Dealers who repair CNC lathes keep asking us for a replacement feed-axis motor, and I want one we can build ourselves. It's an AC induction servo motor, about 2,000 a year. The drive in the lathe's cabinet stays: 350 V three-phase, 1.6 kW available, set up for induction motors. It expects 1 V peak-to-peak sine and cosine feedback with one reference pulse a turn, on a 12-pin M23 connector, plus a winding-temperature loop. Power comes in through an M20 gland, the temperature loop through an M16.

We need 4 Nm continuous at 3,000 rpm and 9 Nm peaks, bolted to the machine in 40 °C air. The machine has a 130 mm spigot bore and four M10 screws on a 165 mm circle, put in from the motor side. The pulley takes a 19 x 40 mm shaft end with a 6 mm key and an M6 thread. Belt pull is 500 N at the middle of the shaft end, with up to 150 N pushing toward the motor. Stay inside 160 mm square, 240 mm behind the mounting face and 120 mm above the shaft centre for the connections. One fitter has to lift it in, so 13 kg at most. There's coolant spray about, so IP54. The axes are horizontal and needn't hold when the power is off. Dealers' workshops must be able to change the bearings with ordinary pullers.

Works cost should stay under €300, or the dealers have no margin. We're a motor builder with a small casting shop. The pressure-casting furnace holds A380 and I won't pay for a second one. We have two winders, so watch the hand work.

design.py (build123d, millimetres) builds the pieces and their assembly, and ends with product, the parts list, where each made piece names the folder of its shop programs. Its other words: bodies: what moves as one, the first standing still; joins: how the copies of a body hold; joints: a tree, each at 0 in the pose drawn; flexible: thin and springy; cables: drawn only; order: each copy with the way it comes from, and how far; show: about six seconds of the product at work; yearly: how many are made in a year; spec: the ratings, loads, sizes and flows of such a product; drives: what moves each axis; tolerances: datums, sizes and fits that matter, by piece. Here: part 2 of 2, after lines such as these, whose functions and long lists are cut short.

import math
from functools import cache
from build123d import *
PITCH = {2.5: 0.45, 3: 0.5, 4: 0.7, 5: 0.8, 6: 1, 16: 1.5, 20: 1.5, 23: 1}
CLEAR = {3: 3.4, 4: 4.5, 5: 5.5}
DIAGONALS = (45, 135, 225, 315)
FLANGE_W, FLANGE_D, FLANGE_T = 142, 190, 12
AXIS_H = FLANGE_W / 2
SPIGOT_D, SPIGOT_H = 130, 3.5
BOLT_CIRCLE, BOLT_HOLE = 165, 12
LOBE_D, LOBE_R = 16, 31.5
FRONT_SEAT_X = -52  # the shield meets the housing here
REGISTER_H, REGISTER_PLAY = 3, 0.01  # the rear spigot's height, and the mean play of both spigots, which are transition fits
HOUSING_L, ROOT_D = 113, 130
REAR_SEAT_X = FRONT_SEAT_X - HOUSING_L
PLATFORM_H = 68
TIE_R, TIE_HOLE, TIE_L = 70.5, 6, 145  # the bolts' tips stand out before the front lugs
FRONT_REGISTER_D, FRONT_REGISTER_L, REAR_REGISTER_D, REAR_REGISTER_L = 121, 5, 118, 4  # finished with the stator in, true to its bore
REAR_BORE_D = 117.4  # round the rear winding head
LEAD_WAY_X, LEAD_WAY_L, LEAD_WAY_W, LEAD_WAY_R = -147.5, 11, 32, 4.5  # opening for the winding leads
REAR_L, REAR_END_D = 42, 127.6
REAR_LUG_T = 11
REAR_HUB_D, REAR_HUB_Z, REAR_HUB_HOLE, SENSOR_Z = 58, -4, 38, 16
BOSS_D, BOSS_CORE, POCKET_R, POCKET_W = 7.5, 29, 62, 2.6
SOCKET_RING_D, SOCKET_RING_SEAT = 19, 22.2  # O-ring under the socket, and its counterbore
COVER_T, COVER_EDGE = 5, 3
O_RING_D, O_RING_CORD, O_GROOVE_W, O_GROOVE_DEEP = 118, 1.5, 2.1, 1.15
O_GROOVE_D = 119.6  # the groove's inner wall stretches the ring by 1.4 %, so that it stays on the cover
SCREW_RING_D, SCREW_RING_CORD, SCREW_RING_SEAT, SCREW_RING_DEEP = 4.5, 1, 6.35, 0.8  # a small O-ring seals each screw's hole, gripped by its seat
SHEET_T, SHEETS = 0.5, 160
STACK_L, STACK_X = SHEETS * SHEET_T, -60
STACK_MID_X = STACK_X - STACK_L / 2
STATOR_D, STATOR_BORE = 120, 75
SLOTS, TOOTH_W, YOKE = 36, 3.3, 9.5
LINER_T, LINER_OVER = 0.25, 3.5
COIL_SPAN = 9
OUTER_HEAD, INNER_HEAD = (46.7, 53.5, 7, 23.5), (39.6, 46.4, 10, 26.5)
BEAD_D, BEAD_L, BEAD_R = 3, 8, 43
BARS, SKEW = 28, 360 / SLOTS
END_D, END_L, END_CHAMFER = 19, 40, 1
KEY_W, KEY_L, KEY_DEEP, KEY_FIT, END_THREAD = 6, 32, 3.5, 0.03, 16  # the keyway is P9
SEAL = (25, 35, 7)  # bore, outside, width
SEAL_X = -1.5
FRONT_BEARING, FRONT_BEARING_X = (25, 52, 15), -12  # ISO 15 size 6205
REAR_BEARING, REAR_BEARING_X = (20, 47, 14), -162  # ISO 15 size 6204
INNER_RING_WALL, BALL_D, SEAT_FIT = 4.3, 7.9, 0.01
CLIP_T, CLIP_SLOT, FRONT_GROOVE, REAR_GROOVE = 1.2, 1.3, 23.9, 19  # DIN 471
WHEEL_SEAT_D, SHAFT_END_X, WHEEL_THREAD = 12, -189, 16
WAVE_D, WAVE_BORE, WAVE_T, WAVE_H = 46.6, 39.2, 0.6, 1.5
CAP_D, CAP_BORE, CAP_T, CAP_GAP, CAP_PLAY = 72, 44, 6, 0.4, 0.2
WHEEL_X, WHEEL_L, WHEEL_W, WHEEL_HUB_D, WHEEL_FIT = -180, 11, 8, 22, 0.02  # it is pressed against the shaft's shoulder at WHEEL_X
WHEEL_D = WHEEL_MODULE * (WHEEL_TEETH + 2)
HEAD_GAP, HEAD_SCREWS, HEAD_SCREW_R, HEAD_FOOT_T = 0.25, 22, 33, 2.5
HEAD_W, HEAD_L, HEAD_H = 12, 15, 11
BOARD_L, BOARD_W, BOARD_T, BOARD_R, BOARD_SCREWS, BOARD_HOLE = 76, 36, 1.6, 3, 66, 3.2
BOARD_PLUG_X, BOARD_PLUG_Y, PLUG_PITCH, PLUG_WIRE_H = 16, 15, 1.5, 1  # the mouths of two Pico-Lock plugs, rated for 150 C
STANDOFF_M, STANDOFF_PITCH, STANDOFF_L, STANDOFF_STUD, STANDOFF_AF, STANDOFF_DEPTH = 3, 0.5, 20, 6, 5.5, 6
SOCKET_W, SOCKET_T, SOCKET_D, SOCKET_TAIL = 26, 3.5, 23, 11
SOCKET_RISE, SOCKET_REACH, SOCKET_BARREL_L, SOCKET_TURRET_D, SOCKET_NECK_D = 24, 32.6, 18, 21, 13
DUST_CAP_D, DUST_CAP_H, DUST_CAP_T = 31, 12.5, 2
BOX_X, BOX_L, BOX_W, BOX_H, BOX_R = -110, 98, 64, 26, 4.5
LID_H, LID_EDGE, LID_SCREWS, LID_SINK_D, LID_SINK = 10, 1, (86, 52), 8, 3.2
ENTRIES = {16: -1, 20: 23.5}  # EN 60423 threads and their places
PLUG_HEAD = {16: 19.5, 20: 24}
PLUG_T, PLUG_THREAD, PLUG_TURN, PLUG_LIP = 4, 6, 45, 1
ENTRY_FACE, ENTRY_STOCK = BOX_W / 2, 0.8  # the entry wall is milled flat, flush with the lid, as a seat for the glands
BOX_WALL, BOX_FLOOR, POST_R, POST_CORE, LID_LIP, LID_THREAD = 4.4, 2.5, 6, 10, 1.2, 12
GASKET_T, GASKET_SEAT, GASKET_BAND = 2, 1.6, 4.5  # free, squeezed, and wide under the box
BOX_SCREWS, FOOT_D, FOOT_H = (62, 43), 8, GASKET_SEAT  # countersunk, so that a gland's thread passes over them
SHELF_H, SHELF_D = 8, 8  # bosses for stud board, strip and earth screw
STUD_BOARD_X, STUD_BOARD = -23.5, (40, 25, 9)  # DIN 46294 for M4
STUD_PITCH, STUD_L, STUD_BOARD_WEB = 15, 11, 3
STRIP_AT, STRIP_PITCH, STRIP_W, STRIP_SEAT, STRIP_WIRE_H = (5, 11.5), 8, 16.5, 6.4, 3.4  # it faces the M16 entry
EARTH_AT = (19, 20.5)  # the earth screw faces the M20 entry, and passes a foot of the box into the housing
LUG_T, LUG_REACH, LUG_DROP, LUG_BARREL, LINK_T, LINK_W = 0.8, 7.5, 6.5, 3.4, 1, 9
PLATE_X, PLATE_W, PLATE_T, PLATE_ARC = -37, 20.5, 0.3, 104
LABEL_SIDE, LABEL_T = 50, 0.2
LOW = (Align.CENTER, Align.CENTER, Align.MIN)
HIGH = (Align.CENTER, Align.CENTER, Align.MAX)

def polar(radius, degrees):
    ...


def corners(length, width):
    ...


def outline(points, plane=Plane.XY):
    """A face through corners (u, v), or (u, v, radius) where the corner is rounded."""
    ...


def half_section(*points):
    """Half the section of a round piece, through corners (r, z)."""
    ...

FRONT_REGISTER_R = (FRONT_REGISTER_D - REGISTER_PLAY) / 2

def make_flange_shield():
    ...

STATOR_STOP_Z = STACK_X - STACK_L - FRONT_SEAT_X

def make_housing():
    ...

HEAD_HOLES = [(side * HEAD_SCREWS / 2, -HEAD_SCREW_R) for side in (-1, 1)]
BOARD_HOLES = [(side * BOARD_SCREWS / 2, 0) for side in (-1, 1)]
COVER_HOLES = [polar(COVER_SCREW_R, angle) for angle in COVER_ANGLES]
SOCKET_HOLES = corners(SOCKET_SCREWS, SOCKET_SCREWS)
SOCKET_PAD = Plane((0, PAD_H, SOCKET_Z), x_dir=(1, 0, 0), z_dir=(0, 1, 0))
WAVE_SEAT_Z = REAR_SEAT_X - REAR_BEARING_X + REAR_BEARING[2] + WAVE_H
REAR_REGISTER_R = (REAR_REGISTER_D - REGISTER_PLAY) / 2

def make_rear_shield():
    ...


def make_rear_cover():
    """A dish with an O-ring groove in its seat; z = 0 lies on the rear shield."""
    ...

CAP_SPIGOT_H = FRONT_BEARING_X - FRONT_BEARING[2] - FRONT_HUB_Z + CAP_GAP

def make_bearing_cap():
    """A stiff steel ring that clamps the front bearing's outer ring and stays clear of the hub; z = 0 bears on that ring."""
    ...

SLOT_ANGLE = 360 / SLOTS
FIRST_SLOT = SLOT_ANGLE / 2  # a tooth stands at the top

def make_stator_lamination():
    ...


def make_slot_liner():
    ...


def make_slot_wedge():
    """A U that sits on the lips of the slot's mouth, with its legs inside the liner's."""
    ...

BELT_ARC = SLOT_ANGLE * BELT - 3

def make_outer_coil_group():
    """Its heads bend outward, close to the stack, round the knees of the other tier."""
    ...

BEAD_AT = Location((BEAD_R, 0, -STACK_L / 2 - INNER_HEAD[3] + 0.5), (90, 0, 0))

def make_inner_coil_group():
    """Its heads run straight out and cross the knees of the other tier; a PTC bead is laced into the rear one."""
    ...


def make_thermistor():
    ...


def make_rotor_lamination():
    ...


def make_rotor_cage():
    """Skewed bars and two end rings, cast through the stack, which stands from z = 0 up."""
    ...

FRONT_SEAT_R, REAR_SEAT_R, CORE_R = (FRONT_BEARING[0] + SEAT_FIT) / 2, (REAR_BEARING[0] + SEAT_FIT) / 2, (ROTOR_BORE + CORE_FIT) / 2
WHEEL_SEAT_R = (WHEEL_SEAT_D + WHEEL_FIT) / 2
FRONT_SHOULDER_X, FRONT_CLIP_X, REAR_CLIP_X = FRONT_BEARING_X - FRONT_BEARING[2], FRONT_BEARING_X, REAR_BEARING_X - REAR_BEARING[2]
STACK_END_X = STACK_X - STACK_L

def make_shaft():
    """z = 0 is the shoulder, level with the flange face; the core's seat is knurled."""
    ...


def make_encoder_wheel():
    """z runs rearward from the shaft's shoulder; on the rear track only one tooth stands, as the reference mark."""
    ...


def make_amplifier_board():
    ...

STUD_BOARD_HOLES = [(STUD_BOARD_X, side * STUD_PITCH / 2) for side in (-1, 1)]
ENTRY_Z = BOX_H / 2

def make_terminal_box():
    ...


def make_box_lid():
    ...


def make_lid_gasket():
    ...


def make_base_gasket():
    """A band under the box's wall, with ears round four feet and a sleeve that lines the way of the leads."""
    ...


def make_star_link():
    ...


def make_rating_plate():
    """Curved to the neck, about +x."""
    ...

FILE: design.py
def make_warning_label():
    """A triangular sign, upright when seen from the side of the cable entries."""
    half, rise = LABEL_SIDE / 2, LABEL_SIDE * math.sqrt(3) / 4
    with BuildPart() as label:
        extrude(outline([(-half, -rise), (half, -rise), (0, rise)]), amount=LABEL_T, dir=(0, 0, 1))
    return label.part


# ---------------------------------------------------------------- bought parts

SOCKET_HEADS = {2.5: (4.5, 2), 3: (5.5, 2.5), 4: (7, 3), 5: (8.5, 4)}  # ISO 4762 head and key
NUTS = {4: (7, 3.2)}  # ISO 4032 across flats and height
WASHERS = {3: (3.2, 7, 0.5), 4: (4.3, 9, 0.8), 5: (5.3, 10, 1)}  # ISO 7089 bore, outside and thickness
WHEEL_WASHER = (5.3, 15, 2)  # DIN 7349
SPRING_WASHER_OD, SPRING_WASHER_S, SPRING_WASHER_B = 7.6, 0.9, 1.5  # DIN 127 B for M4, pressed flat


def make_cap_screw(d, length):
    head, key = SOCKET_HEADS[d]
    with BuildPart() as screw:
        revolve(half_section((0, d), (head / 2 - 0.08 * d, d), (head / 2, 0.9 * d), (head / 2, 0), (d / 2, 0), (d / 2, 0.12 * d - length), (0.38 * d, -length), (0, -length)), Axis.Z)
        with BuildSketch(Plane.XY.offset(d)):
            RegularPolygon(key / 2, 6, major_radius=False)
        extrude(amount=-0.55 * d, mode=Mode.SUBTRACT)
    return screw.part


def make_countersunk_screw(length):
    """ISO 10642 M4."""
    with BuildPart() as screw:
        revolve(half_section((0, 0), (4.48, 0), (2, -2.48), (2, 0.4 - length), (1.6, -length), (0, -length)), Axis.Z)
        with BuildSketch():
            RegularPolygon(1.25, 6, major_radius=False)
        extrude(amount=-1.76, mode=Mode.SUBTRACT)
    return screw.part


def make_cheese_screw(length):
    """ISO 1207 M4."""
    with BuildPart() as screw:
        revolve(half_section((0, 2.6), (3.3, 2.6, 0.5), (3.5, 0), (2, 0), (2, 0.4 - length), (1.6, -length), (0, -length)), Axis.Z)
        with Locations((0, 0, 2.6)):
            Box(8, 1.2, 1.2, align=HIGH, mode=Mode.SUBTRACT)
    return screw.part


def make_pan_screw(length):
    """ISO 7045 M3."""
    with BuildPart() as screw:
        revolve(half_section((0, 2.4), (1.2, 2.4), (2.8, 1.7, 1), (2.8, 0), (1.5, 0), (1.5, 0.3 - length), (1.2, -length), (0, -length)), Axis.Z)
        with Locations((0, 0, 2.4)), PolarLocations(0, 2, angular_range=180):
            Box(3, 0.6, 1.5, align=HIGH, mode=Mode.SUBTRACT)
    return screw.part


def make_nut(d):
    flats, height = NUTS[d]
    with BuildPart() as nut:
        with BuildSketch():
            RegularPolygon(flats / 2, 6, major_radius=False)
        extrude(amount=height)
        revolve(half_section((d / 2, 0), (flats / 2, 0), (0.6 * flats, 0.55), (0.6 * flats, height - 0.55), (flats / 2, height), (d / 2, height)), Axis.Z, mode=Mode.INTERSECT)
    return nut.part


def make_ring(bore, outside, width):
    """A washer, or one ring of a bearing."""
    with BuildPart() as ring:
        Cylinder(outside / 2, width, align=LOW)
        Hole(bore / 2)
    return ring.part


def make_spring_washer():
    with BuildPart() as washer:
        add(make_ring(SPRING_WASHER_OD - 2 * SPRING_WASHER_B, SPRING_WASHER_OD, SPRING_WASHER_S))
        with Locations(Location((SPRING_WASHER_OD / 2, 0, SPRING_WASHER_S / 2), (30, 0, 0))):  # the slanting split
            Box(SPRING_WASHER_OD / 2, 0.12 * SPRING_WASHER_B + 0.1, 4 * SPRING_WASHER_S, mode=Mode.SUBTRACT)
    return washer.part


def ball_circle(bearing):
    return (bearing[0] + bearing[1]) / 4


def make_inner_ring(bearing):
    with BuildPart() as ring:
        add(make_ring(bearing[0], bearing[0] + 2 * INNER_RING_WALL, bearing[2]))
        with Locations((0, 0, bearing[2] / 2)):
            Torus(ball_circle(bearing), BALL_D / 2 + 0.05, mode=Mode.SUBTRACT)  # raceway
    return ring.part


def make_outer_ring(bearing):
    """With its two shields, and its balls as one ring"""
    inside, r, width = bearing[0] / 2 + INNER_RING_WALL + 0.05, bearing[1] / 2, bearing[2]
    race = r - INNER_RING_WALL
    with BuildPart() as ring:
        revolve(half_section((inside, 0.3), (race, 0.3), (race, 0), (r, 0, 1), (r, width, 1), (race, width), (race, width - 0.3), (inside, width - 0.3)), Axis.Z)
        with Locations((0, 0, width / 2)):
            Torus(ball_circle(bearing), BALL_D / 2)
    return ring.part


def make_shaft_seal():
    """DIN 3760 A; the air side lies on z = 0."""
    r, room, width = SEAL[0] / 2, (SEAL[1] - SEAL[0]) / 2, SEAL[2]
    case = [(0.93, 0), (1, 0.1), (1, 0.9), (0.93, 1), (0.76, 1), (0.72, 0.95), (0.72, 0.28)]
    lip = [(0.3, 0.28), (0.25, 0.42), (0.3, 0.56), (0.41, 0.66), (0.36, 0.88), (0.3, 0.95), (0.23, 0.95), (0, 0.75), (0, 0.7), (0.205, 0.28), (0.22, 0)]
    with BuildPart() as seal:
        revolve(half_section(*[(r + a * room, b * width) for a, b in case], *[(r + a * width, b * width) for a, b in lip]), Axis.Z)
    return seal.part


def make_circlip(groove, lug, back, gap):
    """DIN 471, sprung into its groove."""
    inner, across = groove / 2, gap / 2 + 2
    with BuildPart() as ring:
        with BuildSketch() as flat:
            with Locations((0, 0.2 * back)):
                Circle(inner + 0.8 * back)
            with Locations((-across, -0.6 * inner), (across, -0.6 * inner)):
                Rectangle(4, inner + lug, align=(Align.CENTER, Align.MAX))
            Circle(inner + lug, mode=Mode.INTERSECT)
            Circle(inner, mode=Mode.SUBTRACT)
            Rectangle(gap, inner + 2 * lug, align=(Align.CENTER, Align.MAX), mode=Mode.SUBTRACT)
            fillet(flat.vertices(), 0.15 * back)
            down = math.sqrt((inner + lug - 2) ** 2 - across**2)
            with Locations((-across, -down), (across, -down)):
                Circle(1, mode=Mode.SUBTRACT)  # for the pliers
        extrude(amount=CLIP_T)
    return ring.part


def make_plain_circlip(groove, wall, gap):
    """Without lugs, sprung into a DIN 471 groove."""
    with BuildPart() as ring:
        add(make_ring(groove, groove + 2 * wall, CLIP_T))
        Box(gap, groove, CLIP_T, align=(Align.CENTER, Align.MAX, Align.MIN), mode=Mode.SUBTRACT)
    return ring.part


def make_wave_washer():
    """Three waves, pressed from a free height of 3.94 to its working height."""
    wave = (WAVE_H - WAVE_T) / 2
    rims = [Edge.make_spline([(*polar(d / 2, a), wave + polar(wave, 3 * a)[0]) for a in range(0, 360, 10)], periodic=True) for d in (WAVE_BORE, WAVE_D)]
    with BuildPart() as washer:
        extrude(Face.make_surface_from_curves(*rims), amount=WAVE_T, dir=(0, 0, 1))
    return washer.part


def make_key():
    with BuildPart() as key:
        with BuildSketch():
            SlotOverall(KEY_L, KEY_W)
        extrude(amount=KEY_W)
        chamfer(key.edges().group_by(Axis.Z)[0] + key.edges().group_by(Axis.Z)[-1], 0.3)
    return key.part


def make_o_ring(bore, cord):
    with BuildPart() as ring:
        Torus((bore + cord) / 2, cord / 2)
    return ring.part


HEAD_FACE_R = WHEEL_D / 2 + HEAD_GAP


def make_encoder_head():
    """Its sensing face looks along +y from y = 0; slots in its foot set the gap."""
    with BuildPart() as head:
        with BuildSketch():
            with Locations((0, -HEAD_L / 2)):
                RectangleRounded(HEAD_SCREWS + 9, HEAD_L, 2)
            with Locations(*[(x, y + HEAD_FACE_R) for x, y in HEAD_HOLES]):
                SlotCenterToCenter(1, CLEAR[3], rotation=90, mode=Mode.SUBTRACT)
        extrude(amount=HEAD_FOOT_T)
        Box(HEAD_W, HEAD_L, HEAD_H, align=(Align.CENTER, Align.MAX, Align.MIN))
    return head.part


def make_standoff():
    with BuildPart() as standoff:
        Cylinder(0.59 * STANDOFF_AF, STANDOFF_L, align=LOW)
        chamfer(standoff.edges().filter_by(GeomType.CIRCLE), 0.08 * STANDOFF_AF)  # turned ends, which cut the hexagon's corners
        with BuildSketch():
            RegularPolygon(STANDOFF_AF / 2, 6, major_radius=False, rotation=30)
        extrude(amount=STANDOFF_L, mode=Mode.INTERSECT)
        with Locations((0, 0, STANDOFF_L)):
            Cylinder(STANDOFF_M / 2, STANDOFF_DEPTH, align=HIGH, mode=Mode.SUBTRACT)  # female thread, at its major diameter
        Cylinder(STANDOFF_M / 2 - 0.65 * STANDOFF_PITCH, 1.5 * STANDOFF_PITCH, align=HIGH)  # undercut
        with Locations((0, 0, -1.5 * STANDOFF_PITCH)):
            Cylinder(STANDOFF_M / 2, STANDOFF_STUD - 1.5 * STANDOFF_PITCH, align=HIGH)  # stud
        chamfer(standoff.edges().group_by(Axis.Z)[0], 0.6 * STANDOFF_PITCH)
    return standoff.part


SOCKET_MOUTH = Location((SOCKET_REACH, 0, SOCKET_RISE), (0, 90, 0))


def make_feedback_socket():
    """Angled: its mouth looks along +x, and a slim neck leaves the flange's screws free from above."""
    turret, neck, floor = SOCKET_TURRET_D / 2, SOCKET_NECK_D / 2, -14.5
    with BuildPart() as barrel:  # z = 0 is the mouth
        revolve(half_section((0, -SOCKET_REACH), (neck, -SOCKET_REACH), (neck, -SOCKET_BARREL_L - 0.6), (turret, -SOCKET_BARREL_L - 0.6), (SOCKET_D / 2, -SOCKET_BARREL_L),
                             (SOCKET_D / 2, 0), (9.5, 0), (9.5, floor), (0, floor)), Axis.Z)
        with Locations((0, 0, floor)):
            for radius, count in ((6, 9), (2, 3)):
                with PolarLocations(radius, count):
                    Cylinder(0.5, 8, align=LOW)
    with BuildPart() as socket:
        with BuildSketch():
            RectangleRounded(SOCKET_W, SOCKET_W, 2.5)
            with Locations(*SOCKET_HOLES):
                Circle(CLEAR[3] / 2, mode=Mode.SUBTRACT)
        extrude(amount=SOCKET_T)
        revolve(half_section((0, -SOCKET_TAIL), (7.5, -SOCKET_TAIL), (7.5, 0), (turret, 0), (turret, SOCKET_RISE + turret, 3), (0, SOCKET_RISE + turret)), Axis.Z)
        with Locations(SOCKET_MOUTH):
            add(barrel.part)
    return socket.part


def make_dust_cap():
    """z = 0 lies on the socket's mouth."""
    r, skirt = DUST_CAP_D / 2, DUST_CAP_T - DUST_CAP_H
    with BuildPart() as cap:
        revolve(half_section((0, DUST_CAP_T), (r, DUST_CAP_T, 0.9), (r, 0, 0.6), (r - 1.4, 0), (r - 2.9, skirt), (SOCKET_D / 2, skirt), (SOCKET_D / 2, 0), (0, 0)), Axis.Z)
    return cap.part


def make_blanking_plug(d):
    r = PLUG_HEAD[d] / 2
    with BuildPart() as plug:
        revolve(half_section((0, PLUG_T), (r, PLUG_T, 1.5), (r, PLUG_LIP + 0.4), (r - 0.5, PLUG_LIP), (r, PLUG_LIP - 0.4), (r, 0),
                             (d / 2, 0), (d / 2, -PLUG_THREAD), (d / 2 - 2, -PLUG_THREAD), (d / 2 - 2, -1), (0, -1)), Axis.Z)
        with Locations((0, 0, PLUG_T)):
            Box(1.2 * r, 1.8, 2.2, align=HIGH, mode=Mode.SUBTRACT)
    return plug.part


STUDS = [(STUD_PITCH * k, side * STUD_PITCH / 2) for side in (-1, 1) for k in (-1, 0, 1)]  # front row U1 V1 W1, rear row W2 U2 V2


def make_stud_board():
    length, width, height = STUD_BOARD
    with BuildPart() as board:
        with BuildSketch():
            RectangleRounded(length, width, 4)
        extrude(amount=height)
        with Locations((0, 0, height)):
            with Locations(*STUDS):
                Cylinder(3.5, 4, align=HIGH, mode=Mode.SUBTRACT)
            with GridLocations(STUD_PITCH, 1, 2, 1):
                CounterBoreHole(CLEAR[4] / 2, 4, height - STUD_BOARD_WEB)
    return board.part


def make_terminal_stud():
    """Its collar is moulded into the board, below z = 0."""
    with BuildPart() as stud:
        Cylinder(3.5, 4, align=HIGH)
        Cylinder(2, STUD_L, align=LOW)
    return stud.part


def make_ring_lug():
    """DIN 46234, angled: its barrel hangs down beside the stud board, on the side of +x."""
    tab = LUG_REACH - LUG_BARREL / 2
    with BuildPart() as lug:
        Cylinder(4, LUG_T, align=LOW)
        extrude(outline([(0, 0), (tab, 0, 0.5), (tab, -2), (tab + LUG_T, -2), (tab + LUG_T, LUG_T, 0.5 + LUG_T), (0, LUG_T)], Plane.XZ), amount=1.4, both=True)
        with Locations((LUG_REACH, 0, -LUG_DROP)):
            Cylinder(LUG_BARREL / 2, 5, align=LOW)
            Cylinder(1, 5, align=LOW, mode=Mode.SUBTRACT)
        Hole(2.15)
    return lug.part


def make_terminal_strip():
    """Two poles along x; the wires enter along y."""
    with BuildPart() as strip:
        Box(2 * STRIP_PITCH - 3, 5, 2.5, align=LOW)
        with GridLocations(STRIP_PITCH, 1, 2, 1):
            Box(STRIP_PITCH - 1, STRIP_W, STRIP_SEAT, align=LOW)
            with Locations((0, -4.2), (0, 4.2)):
                Cylinder(3.05, 13, align=LOW)
            with Locations((0, -4.2, 13), (0, 4.2, 13)):
                Cylinder(2.2, 1.5, align=HIGH, mode=Mode.SUBTRACT)
            with Locations(*[Location((0, side * STRIP_W / 2, STRIP_WIRE_H), (90, 0, 0)) for side in (-1, 1)]):
                Cylinder(1.4, 4, mode=Mode.SUBTRACT)
        Hole(1.35)
    return strip.part


# ---------------------------------------------------------------- places

def forward(x, turn=0):
    """On the motor's axis at x, with z toward the shaft end and y up."""
    return Location(Plane((x, 0, AXIS_H), x_dir=(0, 1, 0), z_dir=(1, 0, 0))) * Rot(0, 0, turn)


def rearward(x, turn=0):
    """The same with z toward the rear."""
    return forward(x) * Rot(0, 180, 0) * Rot(0, 0, turn)


REAR = rearward(REAR_SEAT_X)
SOCKET = REAR * Location(SOCKET_PAD)
BOX = Pos(BOX_X, 0, AXIS_H + PLATFORM_H + FOOT_H)
STUD_TOP = BOX * Pos(STUD_BOARD_X, 0, SHELF_H + STUD_BOARD[2]) * Rot(0, 0, 90)
OUTER_GROUPS, INNER_GROUPS = (90, 210, 330), (30, 150, 270)
SLOT_TURNS = [FIRST_SLOT + SLOT_ANGLE * k for k in range(SLOTS)]
BOARD_Z = SENSOR_Z + STANDOFF_L
LUGS = [STUD_TOP * Pos(x, y) * Rot(0, 0, math.copysign(90, y)) for x, y in STUDS]
NUT_TOP = LUG_T + NUTS[4][1]
STUD_LOCKS = [STUD_TOP * Pos(x, y, NUT_TOP + (LINK_T if y > 0 else WASHERS[4][2])) for x, y in STUDS]
EARTH_LOCK = BOX * Pos(*EARTH_AT, SHELF_H + 2 * WASHERS[4][2])

if __name__ == "__main__":
    stator_sheet, rotor_sheet, liner, wedge = make_stator_lamination(), make_rotor_lamination(), make_slot_liner(), make_slot_wedge()
    outer_group, inner_group, bead = make_outer_coil_group(), make_inner_coil_group(), make_thermistor()
    m3x6, m3x8, m4x10, m5x16, tie_bolt = (make_cap_screw(*size) for size in ((3, 6), (3, 8), (4, 10), (5, 16), (5, TIE_L)))
    box_screw, lid_screw = make_countersunk_screw(10), make_cheese_screw(16)
    washer_3, washer_4, washer_5 = (make_ring(*WASHERS[d]) for d in (3, 4, 5))
    nut_4, cover_screw, socket_screw = make_nut(4), make_countersunk_screw(12), make_pan_screw(8)
    standoff, stud, lug = make_standoff(), make_terminal_stud(), make_ring_lug()
    spring_washer, screw_ring = make_spring_washer(), make_o_ring(SCREW_RING_D, SCREW_RING_CORD)
    assembly = Compound(children=[
        forward(FRONT_SEAT_X) * make_housing(),  # Housing-1
        forward(0) * make_flange_shield(),  # Flange shield-1
        REAR * make_rear_shield(),  # Rear shield-1
        REAR * Pos(0, 0, REAR_L) * make_rear_cover(),  # Rear cover-1
        REAR * Pos(0, 0, REAR_L + O_GROOVE_DEEP / 2) * make_o_ring(O_GROOVE_D, O_RING_CORD),  # Cover O-ring-1
        *[REAR * Pos(x, y, REAR_L + SCREW_RING_DEEP / 2) * screw_ring for x, y in COVER_HOLES],  # Screw O-ring
        *[REAR * Pos(x, y, REAR_L + COVER_T) * cover_screw for x, y in COVER_HOLES],  # Cover screw, thread lock
        *[REAR * Pos(*polar(TIE_R, a), REAR_LUG_T) * washer_5 for a in DIAGONALS],  # Tie washer
        *[REAR * Pos(*polar(TIE_R, a), REAR_LUG_T + WASHERS[5][2]) * tie_bolt for a in DIAGONALS],  # Tie bolt, thread lock
        *[forward(STACK_END_X + SHEET_T * k, FIRST_SLOT) * stator_sheet for k in range(SHEETS)],  # Stator lamination
        *[forward(STACK_END_X - LINER_OVER, a) * liner for a in SLOT_TURNS],  # Slot liner
        *[forward(STACK_END_X - LINER_OVER, a) * wedge for a in SLOT_TURNS],  # Slot wedge
        *[forward(STACK_MID_X, a) * outer_group for a in OUTER_GROUPS],  # Outer stator coil
        *[forward(STACK_MID_X, a) * inner_group for a in INNER_GROUPS],  # Inner stator coil
        *[forward(STACK_MID_X, a) * BEAD_AT * bead for a in INNER_GROUPS],  # Thermistor
        forward(0) * make_shaft(),  # Shaft-1
        forward(END_L / 2) * Location(Plane.YZ.offset(END_D / 2 - KEY_DEEP)) * Rot(0, 0, 90) * make_key(),  # Shaft key-1
        *[forward(STACK_END_X + SHEET_T * k, SKEW * (k + 0.5) / SHEETS) * rotor_sheet for k in range(SHEETS)],  # Rotor lamination
        forward(STACK_END_X) * make_rotor_cage(),  # Rotor cage-1
        rearward(SEAL_X) * make_shaft_seal(),  # Shaft seal-1
        rearward(FRONT_BEARING_X) * make_inner_ring(FRONT_BEARING),  # Front bearing inner ring-1
        rearward(FRONT_BEARING_X) * make_outer_ring(FRONT_BEARING),  # Front bearing outer ring-1
        forward(FRONT_CLIP_X) * make_plain_circlip(FRONT_GROOVE, 2.4, 3),  # Front circlip-1
        rearward(FRONT_SHOULDER_X) * make_bearing_cap(),  # Bearing cap-1
        *[rearward(FRONT_SHOULDER_X - CAP_SPIGOT_H - CAP_T, 90 * k) * Pos(LOBE_R, 0) * m5x16 for k in range(4)],  # Bearing cap screw, thread lock
        rearward(REAR_BEARING_X) * make_inner_ring(REAR_BEARING),  # Rear bearing inner ring-1
        rearward(REAR_BEARING_X) * make_outer_ring(REAR_BEARING),  # Rear bearing outer ring-1
        rearward(REAR_CLIP_X) * make_circlip(REAR_GROOVE, 4, 2.6, 3.6),  # Rear circlip-1
        rearward(REAR_CLIP_X) * make_wave_washer(),  # Wave spring washer-1
        rearward(WHEEL_X) * make_encoder_wheel(),  # Encoder wheel-1
        rearward(WHEEL_X - WHEEL_L) * make_ring(*WHEEL_WASHER),  # Wheel washer-1
        rearward(WHEEL_X - WHEEL_L - WHEEL_WASHER[2]) * m5x16,  # Wheel screw, thread lock-1
        REAR * Pos(0, -HEAD_FACE_R, SENSOR_Z) * make_encoder_head(),  # Encoder head-1
        *[REAR * Pos(x, y, SENSOR_Z + HEAD_FOOT_T) * washer_3 for x, y in HEAD_HOLES],  # Head washer
        *[REAR * Pos(x, y, SENSOR_Z + HEAD_FOOT_T + WASHERS[3][2]) * m3x8 for x, y in HEAD_HOLES],  # Head screw, thread lock
        *[REAR * Pos(x, y, SENSOR_Z) * standoff for x, y in BOARD_HOLES],  # Standoff, thread lock
        REAR * Pos(0, 0, BOARD_Z) * make_amplifier_board(),  # Amplifier board-1
        *[REAR * Pos(x, y, BOARD_Z + BOARD_T) * m3x6 for x, y in BOARD_HOLES],  # Board screw, thread lock
        SOCKET * Pos(0, 0, -O_GROOVE_DEEP / 2) * make_o_ring(SOCKET_RING_D, O_RING_CORD),  # Socket O-ring-1
        SOCKET * make_feedback_socket(),  # Feedback socket-1
        *[SOCKET * Pos(x, y, SOCKET_T) * socket_screw for x, y in SOCKET_HOLES],  # Socket screw, thread lock
        SOCKET * SOCKET_MOUTH * make_dust_cap(),  # Dust cap-1
        BOX * Pos(0, 0, -(FOOT_H + GASKET_T) / 2) * make_base_gasket(),  # Base gasket-1
        BOX * make_terminal_box(),  # Terminal box-1
        *[BOX * Pos(x, y, BOX_FLOOR) * box_screw for x, y in corners(*BOX_SCREWS)],  # Box screw, thread lock
        STUD_TOP * Pos(0, 0, -STUD_BOARD[2]) * make_stud_board(),  # Terminal board-1
        *[STUD_TOP * Pos(x, y) * stud for x, y in STUDS],  # Terminal stud
        *[BOX * Pos(x, y, SHELF_H + STUD_BOARD_WEB) * m4x10 for x, y in STUD_BOARD_HOLES],  # Terminal board screw, thread lock
        *[place * lug for place in LUGS],  # Ring lug
        *[STUD_TOP * Pos(x, y, LUG_T) * nut_4 for x, y in STUDS],  # Lug nut
        STUD_TOP * Pos(0, STUD_PITCH / 2, NUT_TOP) * make_star_link(),  # Star link-1
        *[STUD_TOP * Pos(x, y, NUT_TOP) * washer_4 for x, y in STUDS[:3]],  # Terminal washer
        *[place * spring_washer for place in STUD_LOCKS],  # Terminal spring washer
        *[place * Pos(0, 0, SPRING_WASHER_S) * nut_4 for place in STUD_LOCKS],  # Terminal nut
        BOX * Pos(*STRIP_AT, SHELF_H) * make_terminal_strip(),  # Thermistor terminal strip-1
        BOX * Pos(*STRIP_AT, SHELF_H + STRIP_SEAT) * make_cap_screw(2.5, 12),  # Strip screw, thread lock-1
        *[BOX * Pos(*EARTH_AT, SHELF_H + k * WASHERS[4][2]) * washer_4 for k in range(2)],  # Earth washer
        EARTH_LOCK * spring_washer,  # Earth spring washer-1
        EARTH_LOCK * Pos(0, 0, SPRING_WASHER_S) * make_cap_screw(4, 18),  # Earth screw-1
        BOX * Pos(ENTRIES[16], -ENTRY_FACE, ENTRY_Z) * Rot(90, 0, -PLUG_TURN) * make_blanking_plug(16),  # Small blanking plug-1
        BOX * Pos(ENTRIES[20], -ENTRY_FACE, ENTRY_Z) * Rot(90, 0, -PLUG_TURN) * make_blanking_plug(20),  # Large blanking plug-1
        BOX * Pos(0, 0, BOX_H + GASKET_SEAT - GASKET_T) * make_lid_gasket(),  # Lid gasket-1
        BOX * Pos(0, 0, BOX_H) * make_box_lid(),  # Box lid-1
        *[BOX * Pos(x, y, BOX_H + LID_H - LID_SINK) * lid_screw for x, y in corners(*LID_SCREWS)],  # Lid screw, thread lock
        forward(PLATE_X, 90) * make_rating_plate(),  # Rating plate-1
        BOX * Pos(0, 0, BOX_H + LID_H) * make_warning_label(),  # Warning label-1
    ])


def copies(piece, count):
    return [f"{piece}-{k + 1}" for k in range(count)]


def spot(place, *point):
    return list((place * Pos(*point)).position)


def heading(place, *way):
    return list(((place * Pos(*way)).position - place.position).normalized())


def cable(d, colour, *stations):
    """A lead on the frame through stations (place, point, direction)."""
    return {"d": d, "finish": f"{colour} plastic", "through": [["frame", spot(place, *point), heading(place, *way)] for place, point, way in stations]}


def thread(male, d, start, end):
    return {"male": male, "d": d, "pitch": PITCH[d], "from": [0, 0, start], "to": [0, 0, end]}


def on_head(angle, radius, over, way):
    """A station at the rear winding head, so far over the stack; way is (outward, round, away from the stack)."""
    return forward(STACK_MID_X, angle), (radius, 0, -STACK_L / 2 - over), (way[0], way[1], -way[2])


LEAD_D, BELT_ANGLE = 1.8, SLOT_ANGLE * COIL_SPAN / 2  # a group's two belts lie this far to each side of its middle
LACED_R = OUTER_HEAD[1] + LEAD_D / 2 + 0.1
# The phases U, V, W by their outer groups: 120 degrees apart, for clockwise running seen from the shaft end. All three are wired alike:
# the current enters the outer group at the belt above its middle, leaves it at the belt below, and takes the same way round the inner group opposite
PHASES = dict(zip("UVW", zip(OUTER_GROUPS, ("black", "blue", "brown"))))
# The studs in turn: how far from the stack the lead of each is laced round the head, and where it rises through the sleeve, from the sleeve's middle
TERMINALS = {"U1": (4.8, 1.1, -10), "V1": (6.7, 1.1, 0), "W1": (6.7, 1.1, 10), "W2": (10.5, -1.5, -12), "U2": (8.6, -1, 0), "V2": (8.6, -1, 12)}


def winding_lead(k, name):
    """From the start (1) or end (2) of a phase round the rear head, up through the sleeve, and from below into the lug of stud k."""
    (outer, colour), (over, dx, y) = PHASES[name[0]], TERMINALS[name]
    belt = (outer + BELT_ANGLE if name[1] == "1" else outer + 180 - BELT_ANGLE) % 360
    belt -= 360 * (belt > 270)
    x, side, top = LEAD_WAY_X - BOX_X + dx, math.copysign(1, 90 - belt), math.degrees(math.acos(y / LACED_R))
    start, last = top - side * max(side * (top - belt), 28), top - side * 9
    if name[1] == "1":
        head = [on_head(start - side * 8, OUTER_HEAD[1] - 0.3, over, (0.25, side, 0))]
        start += side * 4
    else:
        end = OUTER_HEAD[3] + 1.5 * LEAD_D + 0.1  # it passes over the series link
        head = [on_head(start - side * 12, INNER_HEAD[1] - 2, end, (1, side * 0.5, 0.2)), on_head(start - side * 4, LACED_R + 0.9, end - 6, (0, side * 0.4, -1))]
        start += side * 10
    steps = math.ceil(abs(last - start) / 30)
    head += [on_head(start + (last - start) * n / steps, LACED_R, over, (0, side, 0)) for n in range(steps + 1)]
    low, stud_y = SHELF_H - 3, STUDS[k][0]
    under = [(BOX, (STUD_BOARD_X - 6, (y + 3 * stud_y) / 4, low + 0.8), (1, (stud_y - y) / 12, 0)), (BOX, (STUD_BOARD_X + 9, stud_y, low - 0.4), (1, 0, 0))] if name[1] == "1" else []
    return cable(LEAD_D, colour, *head, (BOX, (x, y, -8), (0, 0, 1)), (BOX, (x, y, -1), (0, 0, 1)), *under, (LUGS[k], (LUG_REACH, 0, -LUG_DROP), (0, 0, 1)))


def series_link(outer):
    """On the rear head, from the end of that outer coil group to the start of the inner one opposite."""
    first, last = outer - BELT_ANGLE + 4, outer - 180 + BELT_ANGLE - 4
    radius, over = INNER_HEAD[1] + LEAD_D / 2 + 0.4, OUTER_HEAD[3] + LEAD_D / 2
    return cable(LEAD_D, "white", on_head(first, radius + 2, OUTER_HEAD[3], (0, -1, 0.15)), *(on_head(first + (last - first) * n / 4, radius, over, (0, -1, 0)) for n in (1, 2, 3)),
                 on_head(last, INNER_HEAD[1] - 0.2, over, (-0.15, -1, 0)))


def encoder_wires(colours, start, end):
    """A row of wires along the board, at the pitch of its plugs."""
    shifted = lambda place, point, way, n: (place, (point[0] + PLUG_PITCH * (n - (len(colours) - 1) / 2), *point[1:]), way)
    return [cable(1, colour, shifted(*start, n), shifted(*end, n)) for n, colour in enumerate(colours)]


def thermistor_link(a, b):
    """Along the rear face of the winding, from the bead at angle a to the one at b."""
    z, steps = BEAD_AT.position.Z - BEAD_D / 2 + 0.4, 4
    way = math.copysign(1, b - a)
    between = [(forward(STACK_MID_X, a + (b - a) * k / steps), (BEAD_R, 0, z), (0, way, 0)) for k in range(1, steps)]
    return cable(1, "red", (forward(STACK_MID_X, a), (BEAD_R, way * BEAD_L / 2, z), (0, way, 0)), *between, (forward(STACK_MID_X, b), (BEAD_R, -way * BEAD_L / 2, z), (0, way, 0)))


def thermistor_lead(pole, a):
    """From the bead at angle a over the winding head, up through the sleeve, and under the stud board to the back of the strip."""
    side, z = math.copysign(1, 90 - a), BEAD_AT.position.Z - BEAD_D / 2 + 0.4
    x, y, over = LEAD_WAY_X - BOX_X - 2.6, 5.5 + pole, -z - STACK_L / 2
    top, gap, hole = math.degrees(math.acos(y / LACED_R)), LACED_R + 1.6, (STRIP_AT[0] + pole * STRIP_PITCH / 2, STRIP_AT[1] + STRIP_W / 2, SHELF_H + STRIP_WIRE_H)
    lane = hole[1] + 4.8 + 0.6 * pole
    return cable(1, "red", (forward(STACK_MID_X, a), (BEAD_R, side * BEAD_L / 2, z), (0, side, 0)), on_head((a + top) / 2, BEAD_R, over, (0, side, 0)),
                 on_head(top - side * 10, BEAD_R + 1, over, (0.3, side, 0)), on_head(top, BEAD_R + 7, over, (1, 0, 0)), on_head(top, gap, OUTER_HEAD[3] - 3, (0, 0, -1)),
                 on_head(top, gap - 0.8, STACK_END_X - BOX_X - x + 4, (0, 0, -1)), (BOX, (x, y, -8), (0, 0, 1)), (BOX, (x, y, 2), (0, 0, 1)),
                 (BOX, (x + 4, y + 3, SHELF_H - 0.9), (1, 0.8, 0)), (BOX, (STUD_BOARD_X + 4 - 2 * pole, lane - 2, SHELF_H - 1), (1, 0.4, 0)),
                 (BOX, (hole[0] - 5, lane, hole[2]), (1, 0, 0)), (BOX, hole, (0, -1, 0)))


def made(folder, material, finish, **more):
    return {"folder": folder, "material": material, "finish": finish, **more}


def put(pieces, way=None, travel=None, **more):
    return {"put": [pieces] if isinstance(pieces, str) else pieces, **({"from": way, "travel": travel} if way else {}), **more}


FRONT, BACK, UP, DOWN, NEAR, FAR = [1, 0, 0], [-1, 0, 0], [0, 0, 1], [0, 0, -1], [0, -1, 0], [0, 1, 0]
BLACK = "#0d1117 paint"
STATOR_SHEETS, ROTOR_SHEETS = copies("Stator lamination", SHEETS), copies("Rotor lamination", SHEETS)
STACK_SEATS = (0, SHEETS // 2, SHEETS - 1)
LINERS, WEDGES = copies("Slot liner", SLOTS), copies("Slot wedge", SLOTS)
COILS = dict(zip(OUTER_GROUPS + INNER_GROUPS, copies("Outer stator coil", 3) + copies("Inner stator coil", 3)))
COIL_IN_SLOT = [next(name for middle, name in COILS.items() if abs(abs((a - middle + 180) % 360 - 180) - SLOT_ANGLE * COIL_SPAN / 2) < BELT_ARC / 2) for a in SLOT_TURNS]
# A coil group is one solid with its phase paper, lacing and resin
MAGNET_WIRE = {"bought": "enamelled copper winding wire 0.85 mm, class F, 3 x 34 turns, 350 V 3.3 A", "material": "copper", "finish": "copper", "grams": 200}

SPRING_WASHER = {"bought": "spring lock washer M4, DIN 127 B, 4.1 x 7.6 x 0.9", "material": "zinc steel", "finish": "zinc steel", "grams": 0.19}
# Clearance C3: the tight seats and the warm rotor take up more than a normal bearing has
FRONT_BEARING_UNIT = {"bought": "ball bearing 6205-2Z C3, 25 x 52 x 15, polyurea grease for 150 C", "material": "bearing steel 100Cr6", "finish": "bright steel"}
REAR_BEARING_UNIT = {"bought": "ball bearing 6204-2Z C3, 20 x 47 x 14, polyurea grease for 150 C", "material": "bearing steel 100Cr6", "finish": "bright steel"}
STUD_BOARD_NAME = "motor terminal board DIN 46294, 6 studs M4, 500 V 16 A"
BOARD_PLUG_Z = BOARD_Z + BOARD_T + PLUG_WIRE_H

product = {
    "name": "AC induction servo motor, 4 Nm, 3000 rpm",
    "yearly": 2000,
    "pieces": {
        "Housing": made("housing", "aluminium 6063-T6", BLACK),  # bore, end faces and the seats of the box's feet stay bare
        "Flange shield": made("flange_shield", "aluminium A356", BLACK),  # mounting face, recess and fits are masked and stay bare
        "Rear shield": made("rear_shield", "aluminium A380", BLACK),
        "Rear cover": made("rear_cover", "aluminium A380", BLACK),
        "Bearing cap": made("bearing_cap", "steel C45", "blackened steel"),
        "Stator lamination": made("stator_lamination", "electrical steel M400-50A", "steel"),
        "Slot liner": made("slot_liner", "PPSU", "#efe6c8 plastic"),
        "Slot wedge": made("slot_wedge", "PPSU", "#c9a25a plastic"),
        "Rotor lamination": made("rotor_lamination", "electrical steel M400-50A", "steel"),
        "Rotor cage": made("rotor_cage", "aluminium A380", "aluminium"),  # bars and rings are sized to give the rating at this alloy's 23 % IACS; in rotor aluminium 99.5 it runs 30 W cooler
        "Shaft": made("shaft", "steel C45", "#0b3c7c paint"),  # only its end has this protective lacquer, which the fitter washes off
        "Encoder wheel": made("encoder_wheel", "free-cutting steel 11SMnPb30", "zinc steel"),
        "Amplifier board": made("amplifier_board", "FR4", "green"),
        "Terminal box": made("terminal_box", "aluminium A380", BLACK),
        "Box lid": made("box_lid", "aluminium A380", BLACK),
        "Lid gasket": made("lid_gasket", "rubber NBR", "black rubber"),
        "Base gasket": made("base_gasket", "rubber NBR", "black rubber"),
        "Star link": made("star_link", "brass C260", "brass"),
        "Rating plate": made("rating_plate", "aluminium 1050-H14", "aluminium"),
        "Warning label": {"bought": "hot-surface warning label ISO 7010 W017, triangle 50 mm, polyester", "material": "PET", "finish": "yellow plastic", "grams": 0.3},
        "Outer stator coil": MAGNET_WIRE,
        "Inner stator coil": MAGNET_WIRE,
        "Thermistor": {"bought": "PTC thermistor bead DIN 44081, 150 C", "material": "ceramic", "finish": "black plastic", "grams": 0.3},
        "Front bearing inner ring": {**FRONT_BEARING_UNIT, "grams": 40},
        "Front bearing outer ring": {**FRONT_BEARING_UNIT, "grams": 90},
        "Rear bearing inner ring": {**REAR_BEARING_UNIT, "grams": 32},
        "Rear bearing outer ring": {**REAR_BEARING_UNIT, "grams": 78},
        "Shaft seal": {"bought": "rotary shaft seal 25 x 35 x 7, type A, FKM", "material": "rubber FKM", "finish": "black rubber", "grams": 7},
        "Front circlip": {"bought": "shaft circlip without lugs 25 x 1.2, wall 2.4, groove 23.9 x 1.3", "material": "spring steel", "finish": "blackened spring steel", "grams": 1.8},
        "Rear circlip": {"bought": "shaft circlip DIN 471 20 x 1.2, groove 19 x 1.3", "material": "spring steel", "finish": "blackened spring steel", "grams": 1.3},
        "Wave spring washer": {"bought": "wave spring washer for bearing 6204, 46.6 x 39.2 x 0.6, 3.94 mm free, 52 N/mm", "material": "spring steel", "finish": "bright steel", "grams": 2.3, "flexible": True},
        "Shaft key": {"bought": "parallel key DIN6885 A 6 x 6 x 32, steel C45", "material": "steel C45", "finish": "bright steel", "grams": 8.7},
        "Cover O-ring": {"bought": f"ORING {O_RING_D}x{O_RING_CORD}"},  # drawn as stretched
        "Screw O-ring": {"bought": f"ORING {SCREW_RING_D}x{SCREW_RING_CORD}"},
        "Socket O-ring": {"bought": f"ORING {SOCKET_RING_D}x{O_RING_CORD}"},
        "Encoder head": {"bought": "magnetoresistive encoder head for module 0.5, sine, cosine and reference bridges, 5 V", "material": "PBT-GF30", "finish": "black plastic", "grams": 9},
        "Standoff, thread lock": {"bought": "male-female hexagon standoff M3 x 20 + 6, 5.5 across flats, brass", "material": "brass", "finish": "brass", "grams": 4.45,
                                  "threads": [thread(True, 3, -1.5 * STANDOFF_PITCH, -STANDOFF_STUD), thread(False, 3, STANDOFF_L, STANDOFF_L - STANDOFF_DEPTH)]},
        "Feedback socket": {"bought": "M23 angled flange socket, 12 pins, 160 V 7 A", "material": "zinc", "finish": BLACK, "grams": 75,
                            "threads": [{"male": True, "d": 23, "pitch": PITCH[23], "from": [SOCKET_REACH - SOCKET_BARREL_L, 0, SOCKET_RISE], "to": [SOCKET_REACH, 0, SOCKET_RISE]}]},
        "Dust cap": {"bought": "screw cap for M23 socket", "material": "PA6", "finish": "black plastic", "grams": 3.5, "threads": [thread(False, 23, DUST_CAP_T - DUST_CAP_H, 0)]},
        "Terminal board": {"bought": STUD_BOARD_NAME, "material": "bakelite", "finish": "#d9c9a3 plastic", "grams": 11},
        "Terminal stud": {"bought": STUD_BOARD_NAME, "material": "brass", "finish": "brass", "grams": 2.4, "threads": [thread(True, 4, 0, STUD_L)]},
        "Ring lug": {"bought": "crimp ring terminal DIN 46234 M4, 0.5-1 mm2, angled 90 degrees", "material": "copper, tinned", "finish": "tin", "grams": 0.6},
        "Thermistor terminal strip": {"bought": "terminal strip, 2 poles, 2.5 mm2, 450 V, 24 A", "material": "PA6", "finish": "white plastic", "grams": 4.5},
        "Small blanking plug": {"bought": "slotted blanking plug M16 x 1.5 with sealing lip", "material": "PA6-GF30", "finish": "black plastic", "grams": 2.3, "threads": [thread(True, 16, 0, -PLUG_THREAD)]},
        "Large blanking plug": {"bought": "slotted blanking plug M20 x 1.5 with sealing lip", "material": "PA6-GF30", "finish": "black plastic", "grams": 3.4, "threads": [thread(True, 20, 0, -PLUG_THREAD)]},
        "Tie bolt, thread lock": {"bought": f"motor through bolt M5 x {TIE_L}, socket head, steel 8.8", "material": "steel", "finish": "blackened steel", "grams": 24, "threads": [thread(True, 5, 22 - TIE_L, -TIE_L)]},
        "Tie washer": {"bought": "ISO7089 M5", "finish": "blackened steel"},
        "Cover screw, thread lock": {"bought": "ISO10642 M4x12", "finish": "blackened steel"},
        "Bearing cap screw, thread lock": {"bought": "ISO4762 M5x16"},
        "Wheel screw, thread lock": {"bought": "ISO4762 M5x16"},
        "Wheel washer": {"bought": "heavy washer DIN 7349 M5, 15 x 2, zinc steel", "material": "steel C45", "finish": "zinc steel", "grams": 2.4},
        "Head washer": {"bought": "ISO7089 M3"},
        "Head screw, thread lock": {"bought": "ISO4762 M3x8"},
        "Board screw, thread lock": {"bought": "ISO4762 M3x6"},
        "Socket screw, thread lock": {"bought": "ISO7045 M3x8", "finish": "blackened steel"},
        "Box screw, thread lock": {"bought": "ISO10642 M4x10"},
        "Terminal board screw, thread lock": {"bought": "ISO4762 M4x10"},
        "Lug nut": {"bought": "ISO4032 M4", "finish": "brass"},
        "Terminal nut": {"bought": "ISO4032 M4", "finish": "brass"},
        "Terminal washer": {"bought": "ISO7089 M4", "finish": "brass"},
        "Strip screw, thread lock": {"bought": "ISO4762 M2.5x12"},
        "Earth washer": {"bought": "ISO7089 M4"},
        "Terminal spring washer": SPRING_WASHER,
        "Earth spring washer": SPRING_WASHER,
        "Earth screw": {"bought": "ISO4762 M4x18"},
        "Lid screw, thread lock": {"bought": "slotted cheese head screw ISO 1207 M4 x 16", "material": "steel", "finish": "blackened steel", "grams": 2, "threads": [thread(True, 4, 0, -16)]},
    },
    "bodies": {
        "frame": ["Housing-1"],
        "rotor": ["Shaft-1", "Shaft key-1", *ROTOR_SHEETS, "Rotor cage-1", "Front bearing inner ring-1", "Rear bearing inner ring-1", "Front circlip-1", "Rear circlip-1",
                  "Encoder wheel-1", "Wheel washer-1", "Wheel screw, thread lock-1"],
    },
    "joins": [
        *[[a, b, "weld"] for a, b in zip(STATOR_SHEETS, STATOR_SHEETS[1:])],  # six laser beads along the notches in the stack's back
        *[[sheet, "Housing-1", "press"] for sheet in STATOR_SHEETS],  # shrunk in
        *[[liner, coil, "glue"] for liner, coil in zip(LINERS, COIL_IN_SLOT)],  # impregnating resin
        *[[wedge, coil, "glue"] for wedge, coil in zip(WEDGES, COIL_IN_SLOT)],
        *[[liner, STATOR_SHEETS[SHEETS // 2], "glue"] for liner in LINERS],  # the resin bonds each liner to every sheet
        *[[bead, COILS[a], "glue"] for bead, a in zip(copies("Thermistor", 3), INNER_GROUPS)],
        *[["Rotor cage-1", sheet, "overmould"] for sheet in ROTOR_SHEETS],
        *[[ROTOR_SHEETS[k], "Shaft-1", "press"] for k in STACK_SEATS],
        ["Front bearing inner ring-1", "Shaft-1", "press"],
        ["Rear bearing inner ring-1", "Shaft-1", "press"],
        ["Shaft key-1", "Shaft-1", "press"],
        ["Encoder wheel-1", "Shaft-1", "press"],  # and clamped against the shoulder by the central screw
        ["Shaft seal-1", "Flange shield-1", "press"],  # its rubber jacket and its lip are drawn as squeezed
        ["Front circlip-1", "Shaft-1", "snap"],
        ["Rear circlip-1", "Shaft-1", "snap"],
        ["Rating plate-1", "Flange shield-1", "glue"],
        ["Warning label-1", "Box lid-1", "glue"],
        ["Lid gasket-1", "Box lid-1", "glue"],
    ],
    "joints": [{"name": "shaft", "type": "hinge", "on": "frame", "moves": "rotor", "at": [0, 0, AXIS_H], "axis": FRONT}],
    # At the rated point, with 0.68 T in the gap and a cage of 3.5 ohms, it loses 107 W in the copper, 58 in the cage, 38 in the iron, and 25 by friction and stray fields
    # That torque is continuous with the flange bolted to a machine, or to an aluminium plate of 300 x 300 x 12: fins and plate shed 4.1 W/K, so in air of 40 C the frame reaches 95 C and the winding 130 C
    "drives": [{"joint": "shaft", "by": ["Inner stator coil-1", "Rotor cage-1"], "rated": 4, "peak": 9, "speed": 18000, "brake": False}],
    # Rails, all from the drive in the machine's cabinet, which holds the fuses, limits each current and stops the motor:
    #   350 V three-phase, 3.3 A at 104.6 Hz rated and 7.5 A peak: M20 entry, studs U1 V1 W1, six leads of 0.75 mm2, two coil groups in series a phase, star link on W2 U2 V2
    #   protective earth: M20 entry, between the two washers of the earth screw, which is threaded into the housing
    #   5 V, 65 mA: M23 socket, amplifier board, encoder head; sine, cosine and the reference pulse, each with its inverse, go back the same way
    #   2.5 V, 1 mA measuring loop: M16 entry, terminal strip, three PTC beads in series; the drive trips at 150 C
    "cables": [
        *[winding_lead(k, name) for k, name in enumerate(TERMINALS)],
        *[series_link(angle) for angle in OUTER_GROUPS],
        thermistor_lead(1, INNER_GROUPS[0]),
        thermistor_link(INNER_GROUPS[0], INNER_GROUPS[2] - 360),
        thermistor_link(INNER_GROUPS[2], INNER_GROUPS[1]),
        thermistor_lead(-1, INNER_GROUPS[1]),
        *encoder_wires(("red", "black", "brown", "grey", "blue", "white", "yellow", "green"),
                       (REAR, (0, -HEAD_FACE_R - HEAD_L + 4, SENSOR_Z + HEAD_H), (0, 0, 1)), (REAR, (-BOARD_PLUG_X, -BOARD_PLUG_Y, BOARD_PLUG_Z), (0, 1, 0))),
        *encoder_wires(("brown", "grey", "blue", "white", "yellow", "green", "black", "black", "red", "red"),
                       (REAR, (BOARD_PLUG_X, BOARD_PLUG_Y, BOARD_PLUG_Z), (0, 1, 0)), (SOCKET, (0, 0, -SOCKET_TAIL), (0, 0, 1))),
    ],
    "order": [
        {"group": "stator", "steps": [
            put(STATOR_SHEETS[0]),
            *[put(sheet, FRONT, 5) for sheet in STATOR_SHEETS[1:]],
            put(LINERS, FRONT, 95),
            put(WEDGES, FRONT, 95),  # the winding machine draws them in together with the coils
            *[put(coil, in_place="wound") for coil in COILS.values()],
            put(copies("Thermistor", 3), BACK, 10)]},
        {"group": "rotor core", "steps": [
            put(ROTOR_SHEETS[0]),
            *[put(sheet, FRONT, 5) for sheet in ROTOR_SHEETS[1:]],
            put("Rotor cage-1", FRONT, 100)]},  # it is die cast through the stack, not pushed in
        {"group": "rotor", "steps": [put("Shaft-1"), put("@rotor core", BACK, 150)]},  # then ground between the shaft's centres, to 0.02 of runout, and balanced in the end rings' grooves
        {"group": "drive end", "steps": [
            put("Flange shield-1"),
            put(["Front bearing outer ring-1", "Front bearing inner ring-1"], BACK, 50),
            put("Bearing cap-1", BACK, 35),
            put(copies("Bearing cap screw, thread lock", 4), BACK, 45),
            put("@rotor", BACK, 100),  # a sleeve through the seal's bore backs the inner ring
            put("Front circlip-1", FRONT, 60),
            put(["Rear bearing inner ring-1", "Rear bearing outer ring-1"], BACK, 35),
            put("Rear circlip-1", BACK, 20),
            put("Shaft seal-1", FRONT, 55),
            put("Rating plate-1", UP, 40)]},
        put("Housing-1"),
        put("@stator", FRONT, 120),  # into the housing at 160 C, its notch toward the platform; when cold, both registers are finished true to its bore
        put("@drive end", FRONT, 160),  # both spigots go in with sealant, and are pressed home
        {"group": "rear end", "steps": [put("Rear shield-1"), put("Wave spring washer-1", FRONT, 25)]},
        put("@rear end", BACK, 40),
        put(copies("Tie washer", 4), BACK, 35),
        put(copies("Tie bolt, thread lock", 4), BACK, 180),  # crosswise, to 2.5 Nm: the hot housing stretches them further
        put("Encoder wheel-1", BACK, 35),
        put("Wheel washer-1", BACK, 25),
        put("Wheel screw, thread lock-1", BACK, 40),
        put("Encoder head-1", BACK, 35),  # slid against a feeler gauge on the teeth
        put(copies("Head washer", 2), BACK, 35),
        put(copies("Head screw, thread lock", 2), BACK, 40),
        put(copies("Standoff, thread lock", 2), BACK, 40),
        put("Amplifier board-1", BACK, 15),
        put(copies("Board screw, thread lock", 2), BACK, 20),
        put("Socket O-ring-1", UP, 10),
        put("Feedback socket-1", UP, 20),
        put(copies("Socket screw, thread lock", 4), UP, 30),
        {"group": "cover", "steps": [put("Rear cover-1"), put(["Cover O-ring-1", *copies("Screw O-ring", 4)], FRONT, 10)]},
        put("@cover", BACK, 10),
        put(copies("Cover screw, thread lock", 4), BACK, 15),
        put("Base gasket-1", UP, 20),
        put("Terminal box-1", UP, 25),
        put(copies("Box screw, thread lock", 4), UP, 40),
        put(["Terminal board-1", *copies("Terminal stud", 6)], UP, 25),
        put(copies("Terminal board screw, thread lock", 2), UP, 30),
        put("Thermistor terminal strip-1", UP, 25),
        put("Strip screw, thread lock-1", UP, 30),
        put("Earth washer-1", UP, 25),
        put("Earth washer-2", UP, 25),
        put("Earth spring washer-1", UP, 25),
        put("Earth screw-1", UP, 40),
        put(copies("Ring lug", 6), UP, 15),
        put(copies("Lug nut", 6), UP, 15),
        put(["Star link-1", *copies("Terminal washer", 3)], UP, 12),
        put(copies("Terminal spring washer", 6), UP, 10),
        put(copies("Terminal nut", 6), UP, 10),
        put(["Small blanking plug-1", "Large blanking plug-1"], NEAR, 12),
        {"group": "lid", "steps": [put("Box lid-1"), put("Lid gasket-1", DOWN, 10)]},
        put("@lid", UP, 10),
        put(copies("Lid screw, thread lock", 4), UP, 25),
        put("Shaft key-1", FAR, 10),
        put("Dust cap-1", NEAR, 15),
        put("Warning label-1", UP, 5),
    ],
    # The air gap and the flange's runout hang on these fits; the wave washer's preload and the encoder's tracks hang on the lengths
    "tolerances": {
        "Flange shield": {"general": "ISO 2768-mK", "datums": [[FRONT_REGISTER_R + 4, 0, FRONT_SEAT_X], [FRONT_REGISTER_R, 0, FRONT_SEAT_X - REGISTER_H / 2]], "features": [
            {"at": [FRONT_REGISTER_R, 0, FRONT_SEAT_X - REGISTER_H / 2], "size": "js6"},
            {"at": [*polar(FRONT_BEARING[1] / 2, DIAGONALS[0]), FRONT_BEARING_X - FRONT_BEARING[2] / 2], "size": "H6", "position": 0.02, "ra": 0.8},
            {"at": [(FRONT_BEARING[1] + CAP_BORE) / 4, 0, FRONT_BEARING_X], "place": 0.05},
            {"at": [SEAL[1] / 2, 0, SEAL_X - SEAL[2] / 2], "size": "H8", "position": 0.1, "ra": 1.6},
            {"at": [SPIGOT_D / 2, 0, SPIGOT_H / 2], "size": "js6", "position": 0.04}]},
        "Housing": {"general": "ISO 2768-mK", "datums": [[(ROOT_D + FRONT_REGISTER_D) / 4, 0, 0], [FRONT_REGISTER_D / 2, 0, -FRONT_REGISTER_L / 2]], "features": [
            {"at": [FRONT_REGISTER_D / 2, 0, -FRONT_REGISTER_L / 2], "size": "JS6"},
            {"at": [STATOR_D / 2, 0, -STACK_L / 2], "size": "JS7", "ra": 1.6},
            {"at": [(STATOR_D + REAR_BORE_D) / 4, 0, STATOR_STOP_Z], "place": 0.1},
            {"at": [REAR_REGISTER_D / 2, 0, REGISTER_H / 2 - HOUSING_L], "size": "JS6", "position": 0.03},
            {"at": [(ROOT_D + STATOR_D) / 4, 0, -HOUSING_L], "place": 0.05}]},
        "Rear shield": {"general": "ISO 2768-mK", "datums": [[POCKET_R, 0, 0], [REAR_REGISTER_R, 0, -REGISTER_H / 2]], "features": [
            {"at": [REAR_REGISTER_R, 0, -REGISTER_H / 2], "size": "js6"},
            {"at": [REAR_BEARING[1] / 2, 0, REAR_HUB_Z + REAR_BEARING[2] / 2], "size": "H6", "position": 0.02, "ra": 0.8},
            {"at": [(REAR_BEARING[1] + REAR_HUB_HOLE) / 4, 0, WAVE_SEAT_Z], "place": 0.05},
            {"at": [(REAR_BEARING[1] + REAR_HUB_HOLE) / 4, 0, SENSOR_Z], "place": 0.1}]},
        "Shaft": {"general": "ISO 2768-mK", "datums": [[FRONT_SEAT_R + 2, 0, FRONT_SHOULDER_X], [FRONT_SEAT_R, 0, FRONT_BEARING_X - FRONT_BEARING[2] / 2]], "features": [
            {"at": [FRONT_SEAT_R, 0, FRONT_BEARING_X - FRONT_BEARING[2] / 2], "size": "js5", "ra": 0.4},
            {"at": [CORE_R, 0, STACK_MID_X], "size": "js7", "position": 0.04},
            {"at": [REAR_SEAT_R, 0, REAR_BEARING_X - REAR_BEARING[2] / 2], "size": "js5", "position": 0.015, "ra": 0.4},
            {"at": [REAR_SEAT_R + 1.5, 0, REAR_BEARING_X], "place": 0.1},
            {"at": [WHEEL_SEAT_R, 0, (WHEEL_X + SHAFT_END_X) / 2], "size": "js5", "position": 0.015, "ra": 0.4},
            {"at": [WHEEL_SEAT_R + 2, 0, WHEEL_X], "place": 0.1},
            {"at": [-END_D / 2, 0, END_L / 2], "size": "js6", "position": 0.03, "ra": 0.8}]},
        "Encoder wheel": {"general": "ISO 2768-fH", "datums": [[WHEEL_SEAT_D / 2 + 2, 0, 0], [WHEEL_SEAT_D / 2, 0, WHEEL_L / 2]], "features": [
            {"at": [WHEEL_SEAT_D / 2, 0, WHEEL_L / 2], "size": "H6"}]},
    },
    "show": [{"move": {"shaft": 1080}, "seconds": 2.5}, {"move": {"shaft": 1170}, "seconds": 1}, {"move": {"shaft": 0}, "seconds": 2.5}],
    "spec": {
        "grams": 11500,
        "size": [END_L - REAR_SEAT_X + REAR_L + COVER_T, FLANGE_W, None],
        "volts": 350, "watts": 1600, "ip": 54, "rpm": 3000,  # the watts are what the drive must have ready; the rated point takes 1,485
        "mates": [["Flange shield-1", f"PCD {BOLT_CIRCLE}"]],
        "loads": [{"on": "Shaft-1", "newtons": 500, "way": [0, 0, -1], "at": [END_L / 2, 0, AXIS_H]},
                  {"on": "Shaft-1", "newtons": 150, "way": BACK, "at": [END_L, 0, AXIS_H]},
                  {"joint": "shaft", "newton_metres": 9}],
    },
}
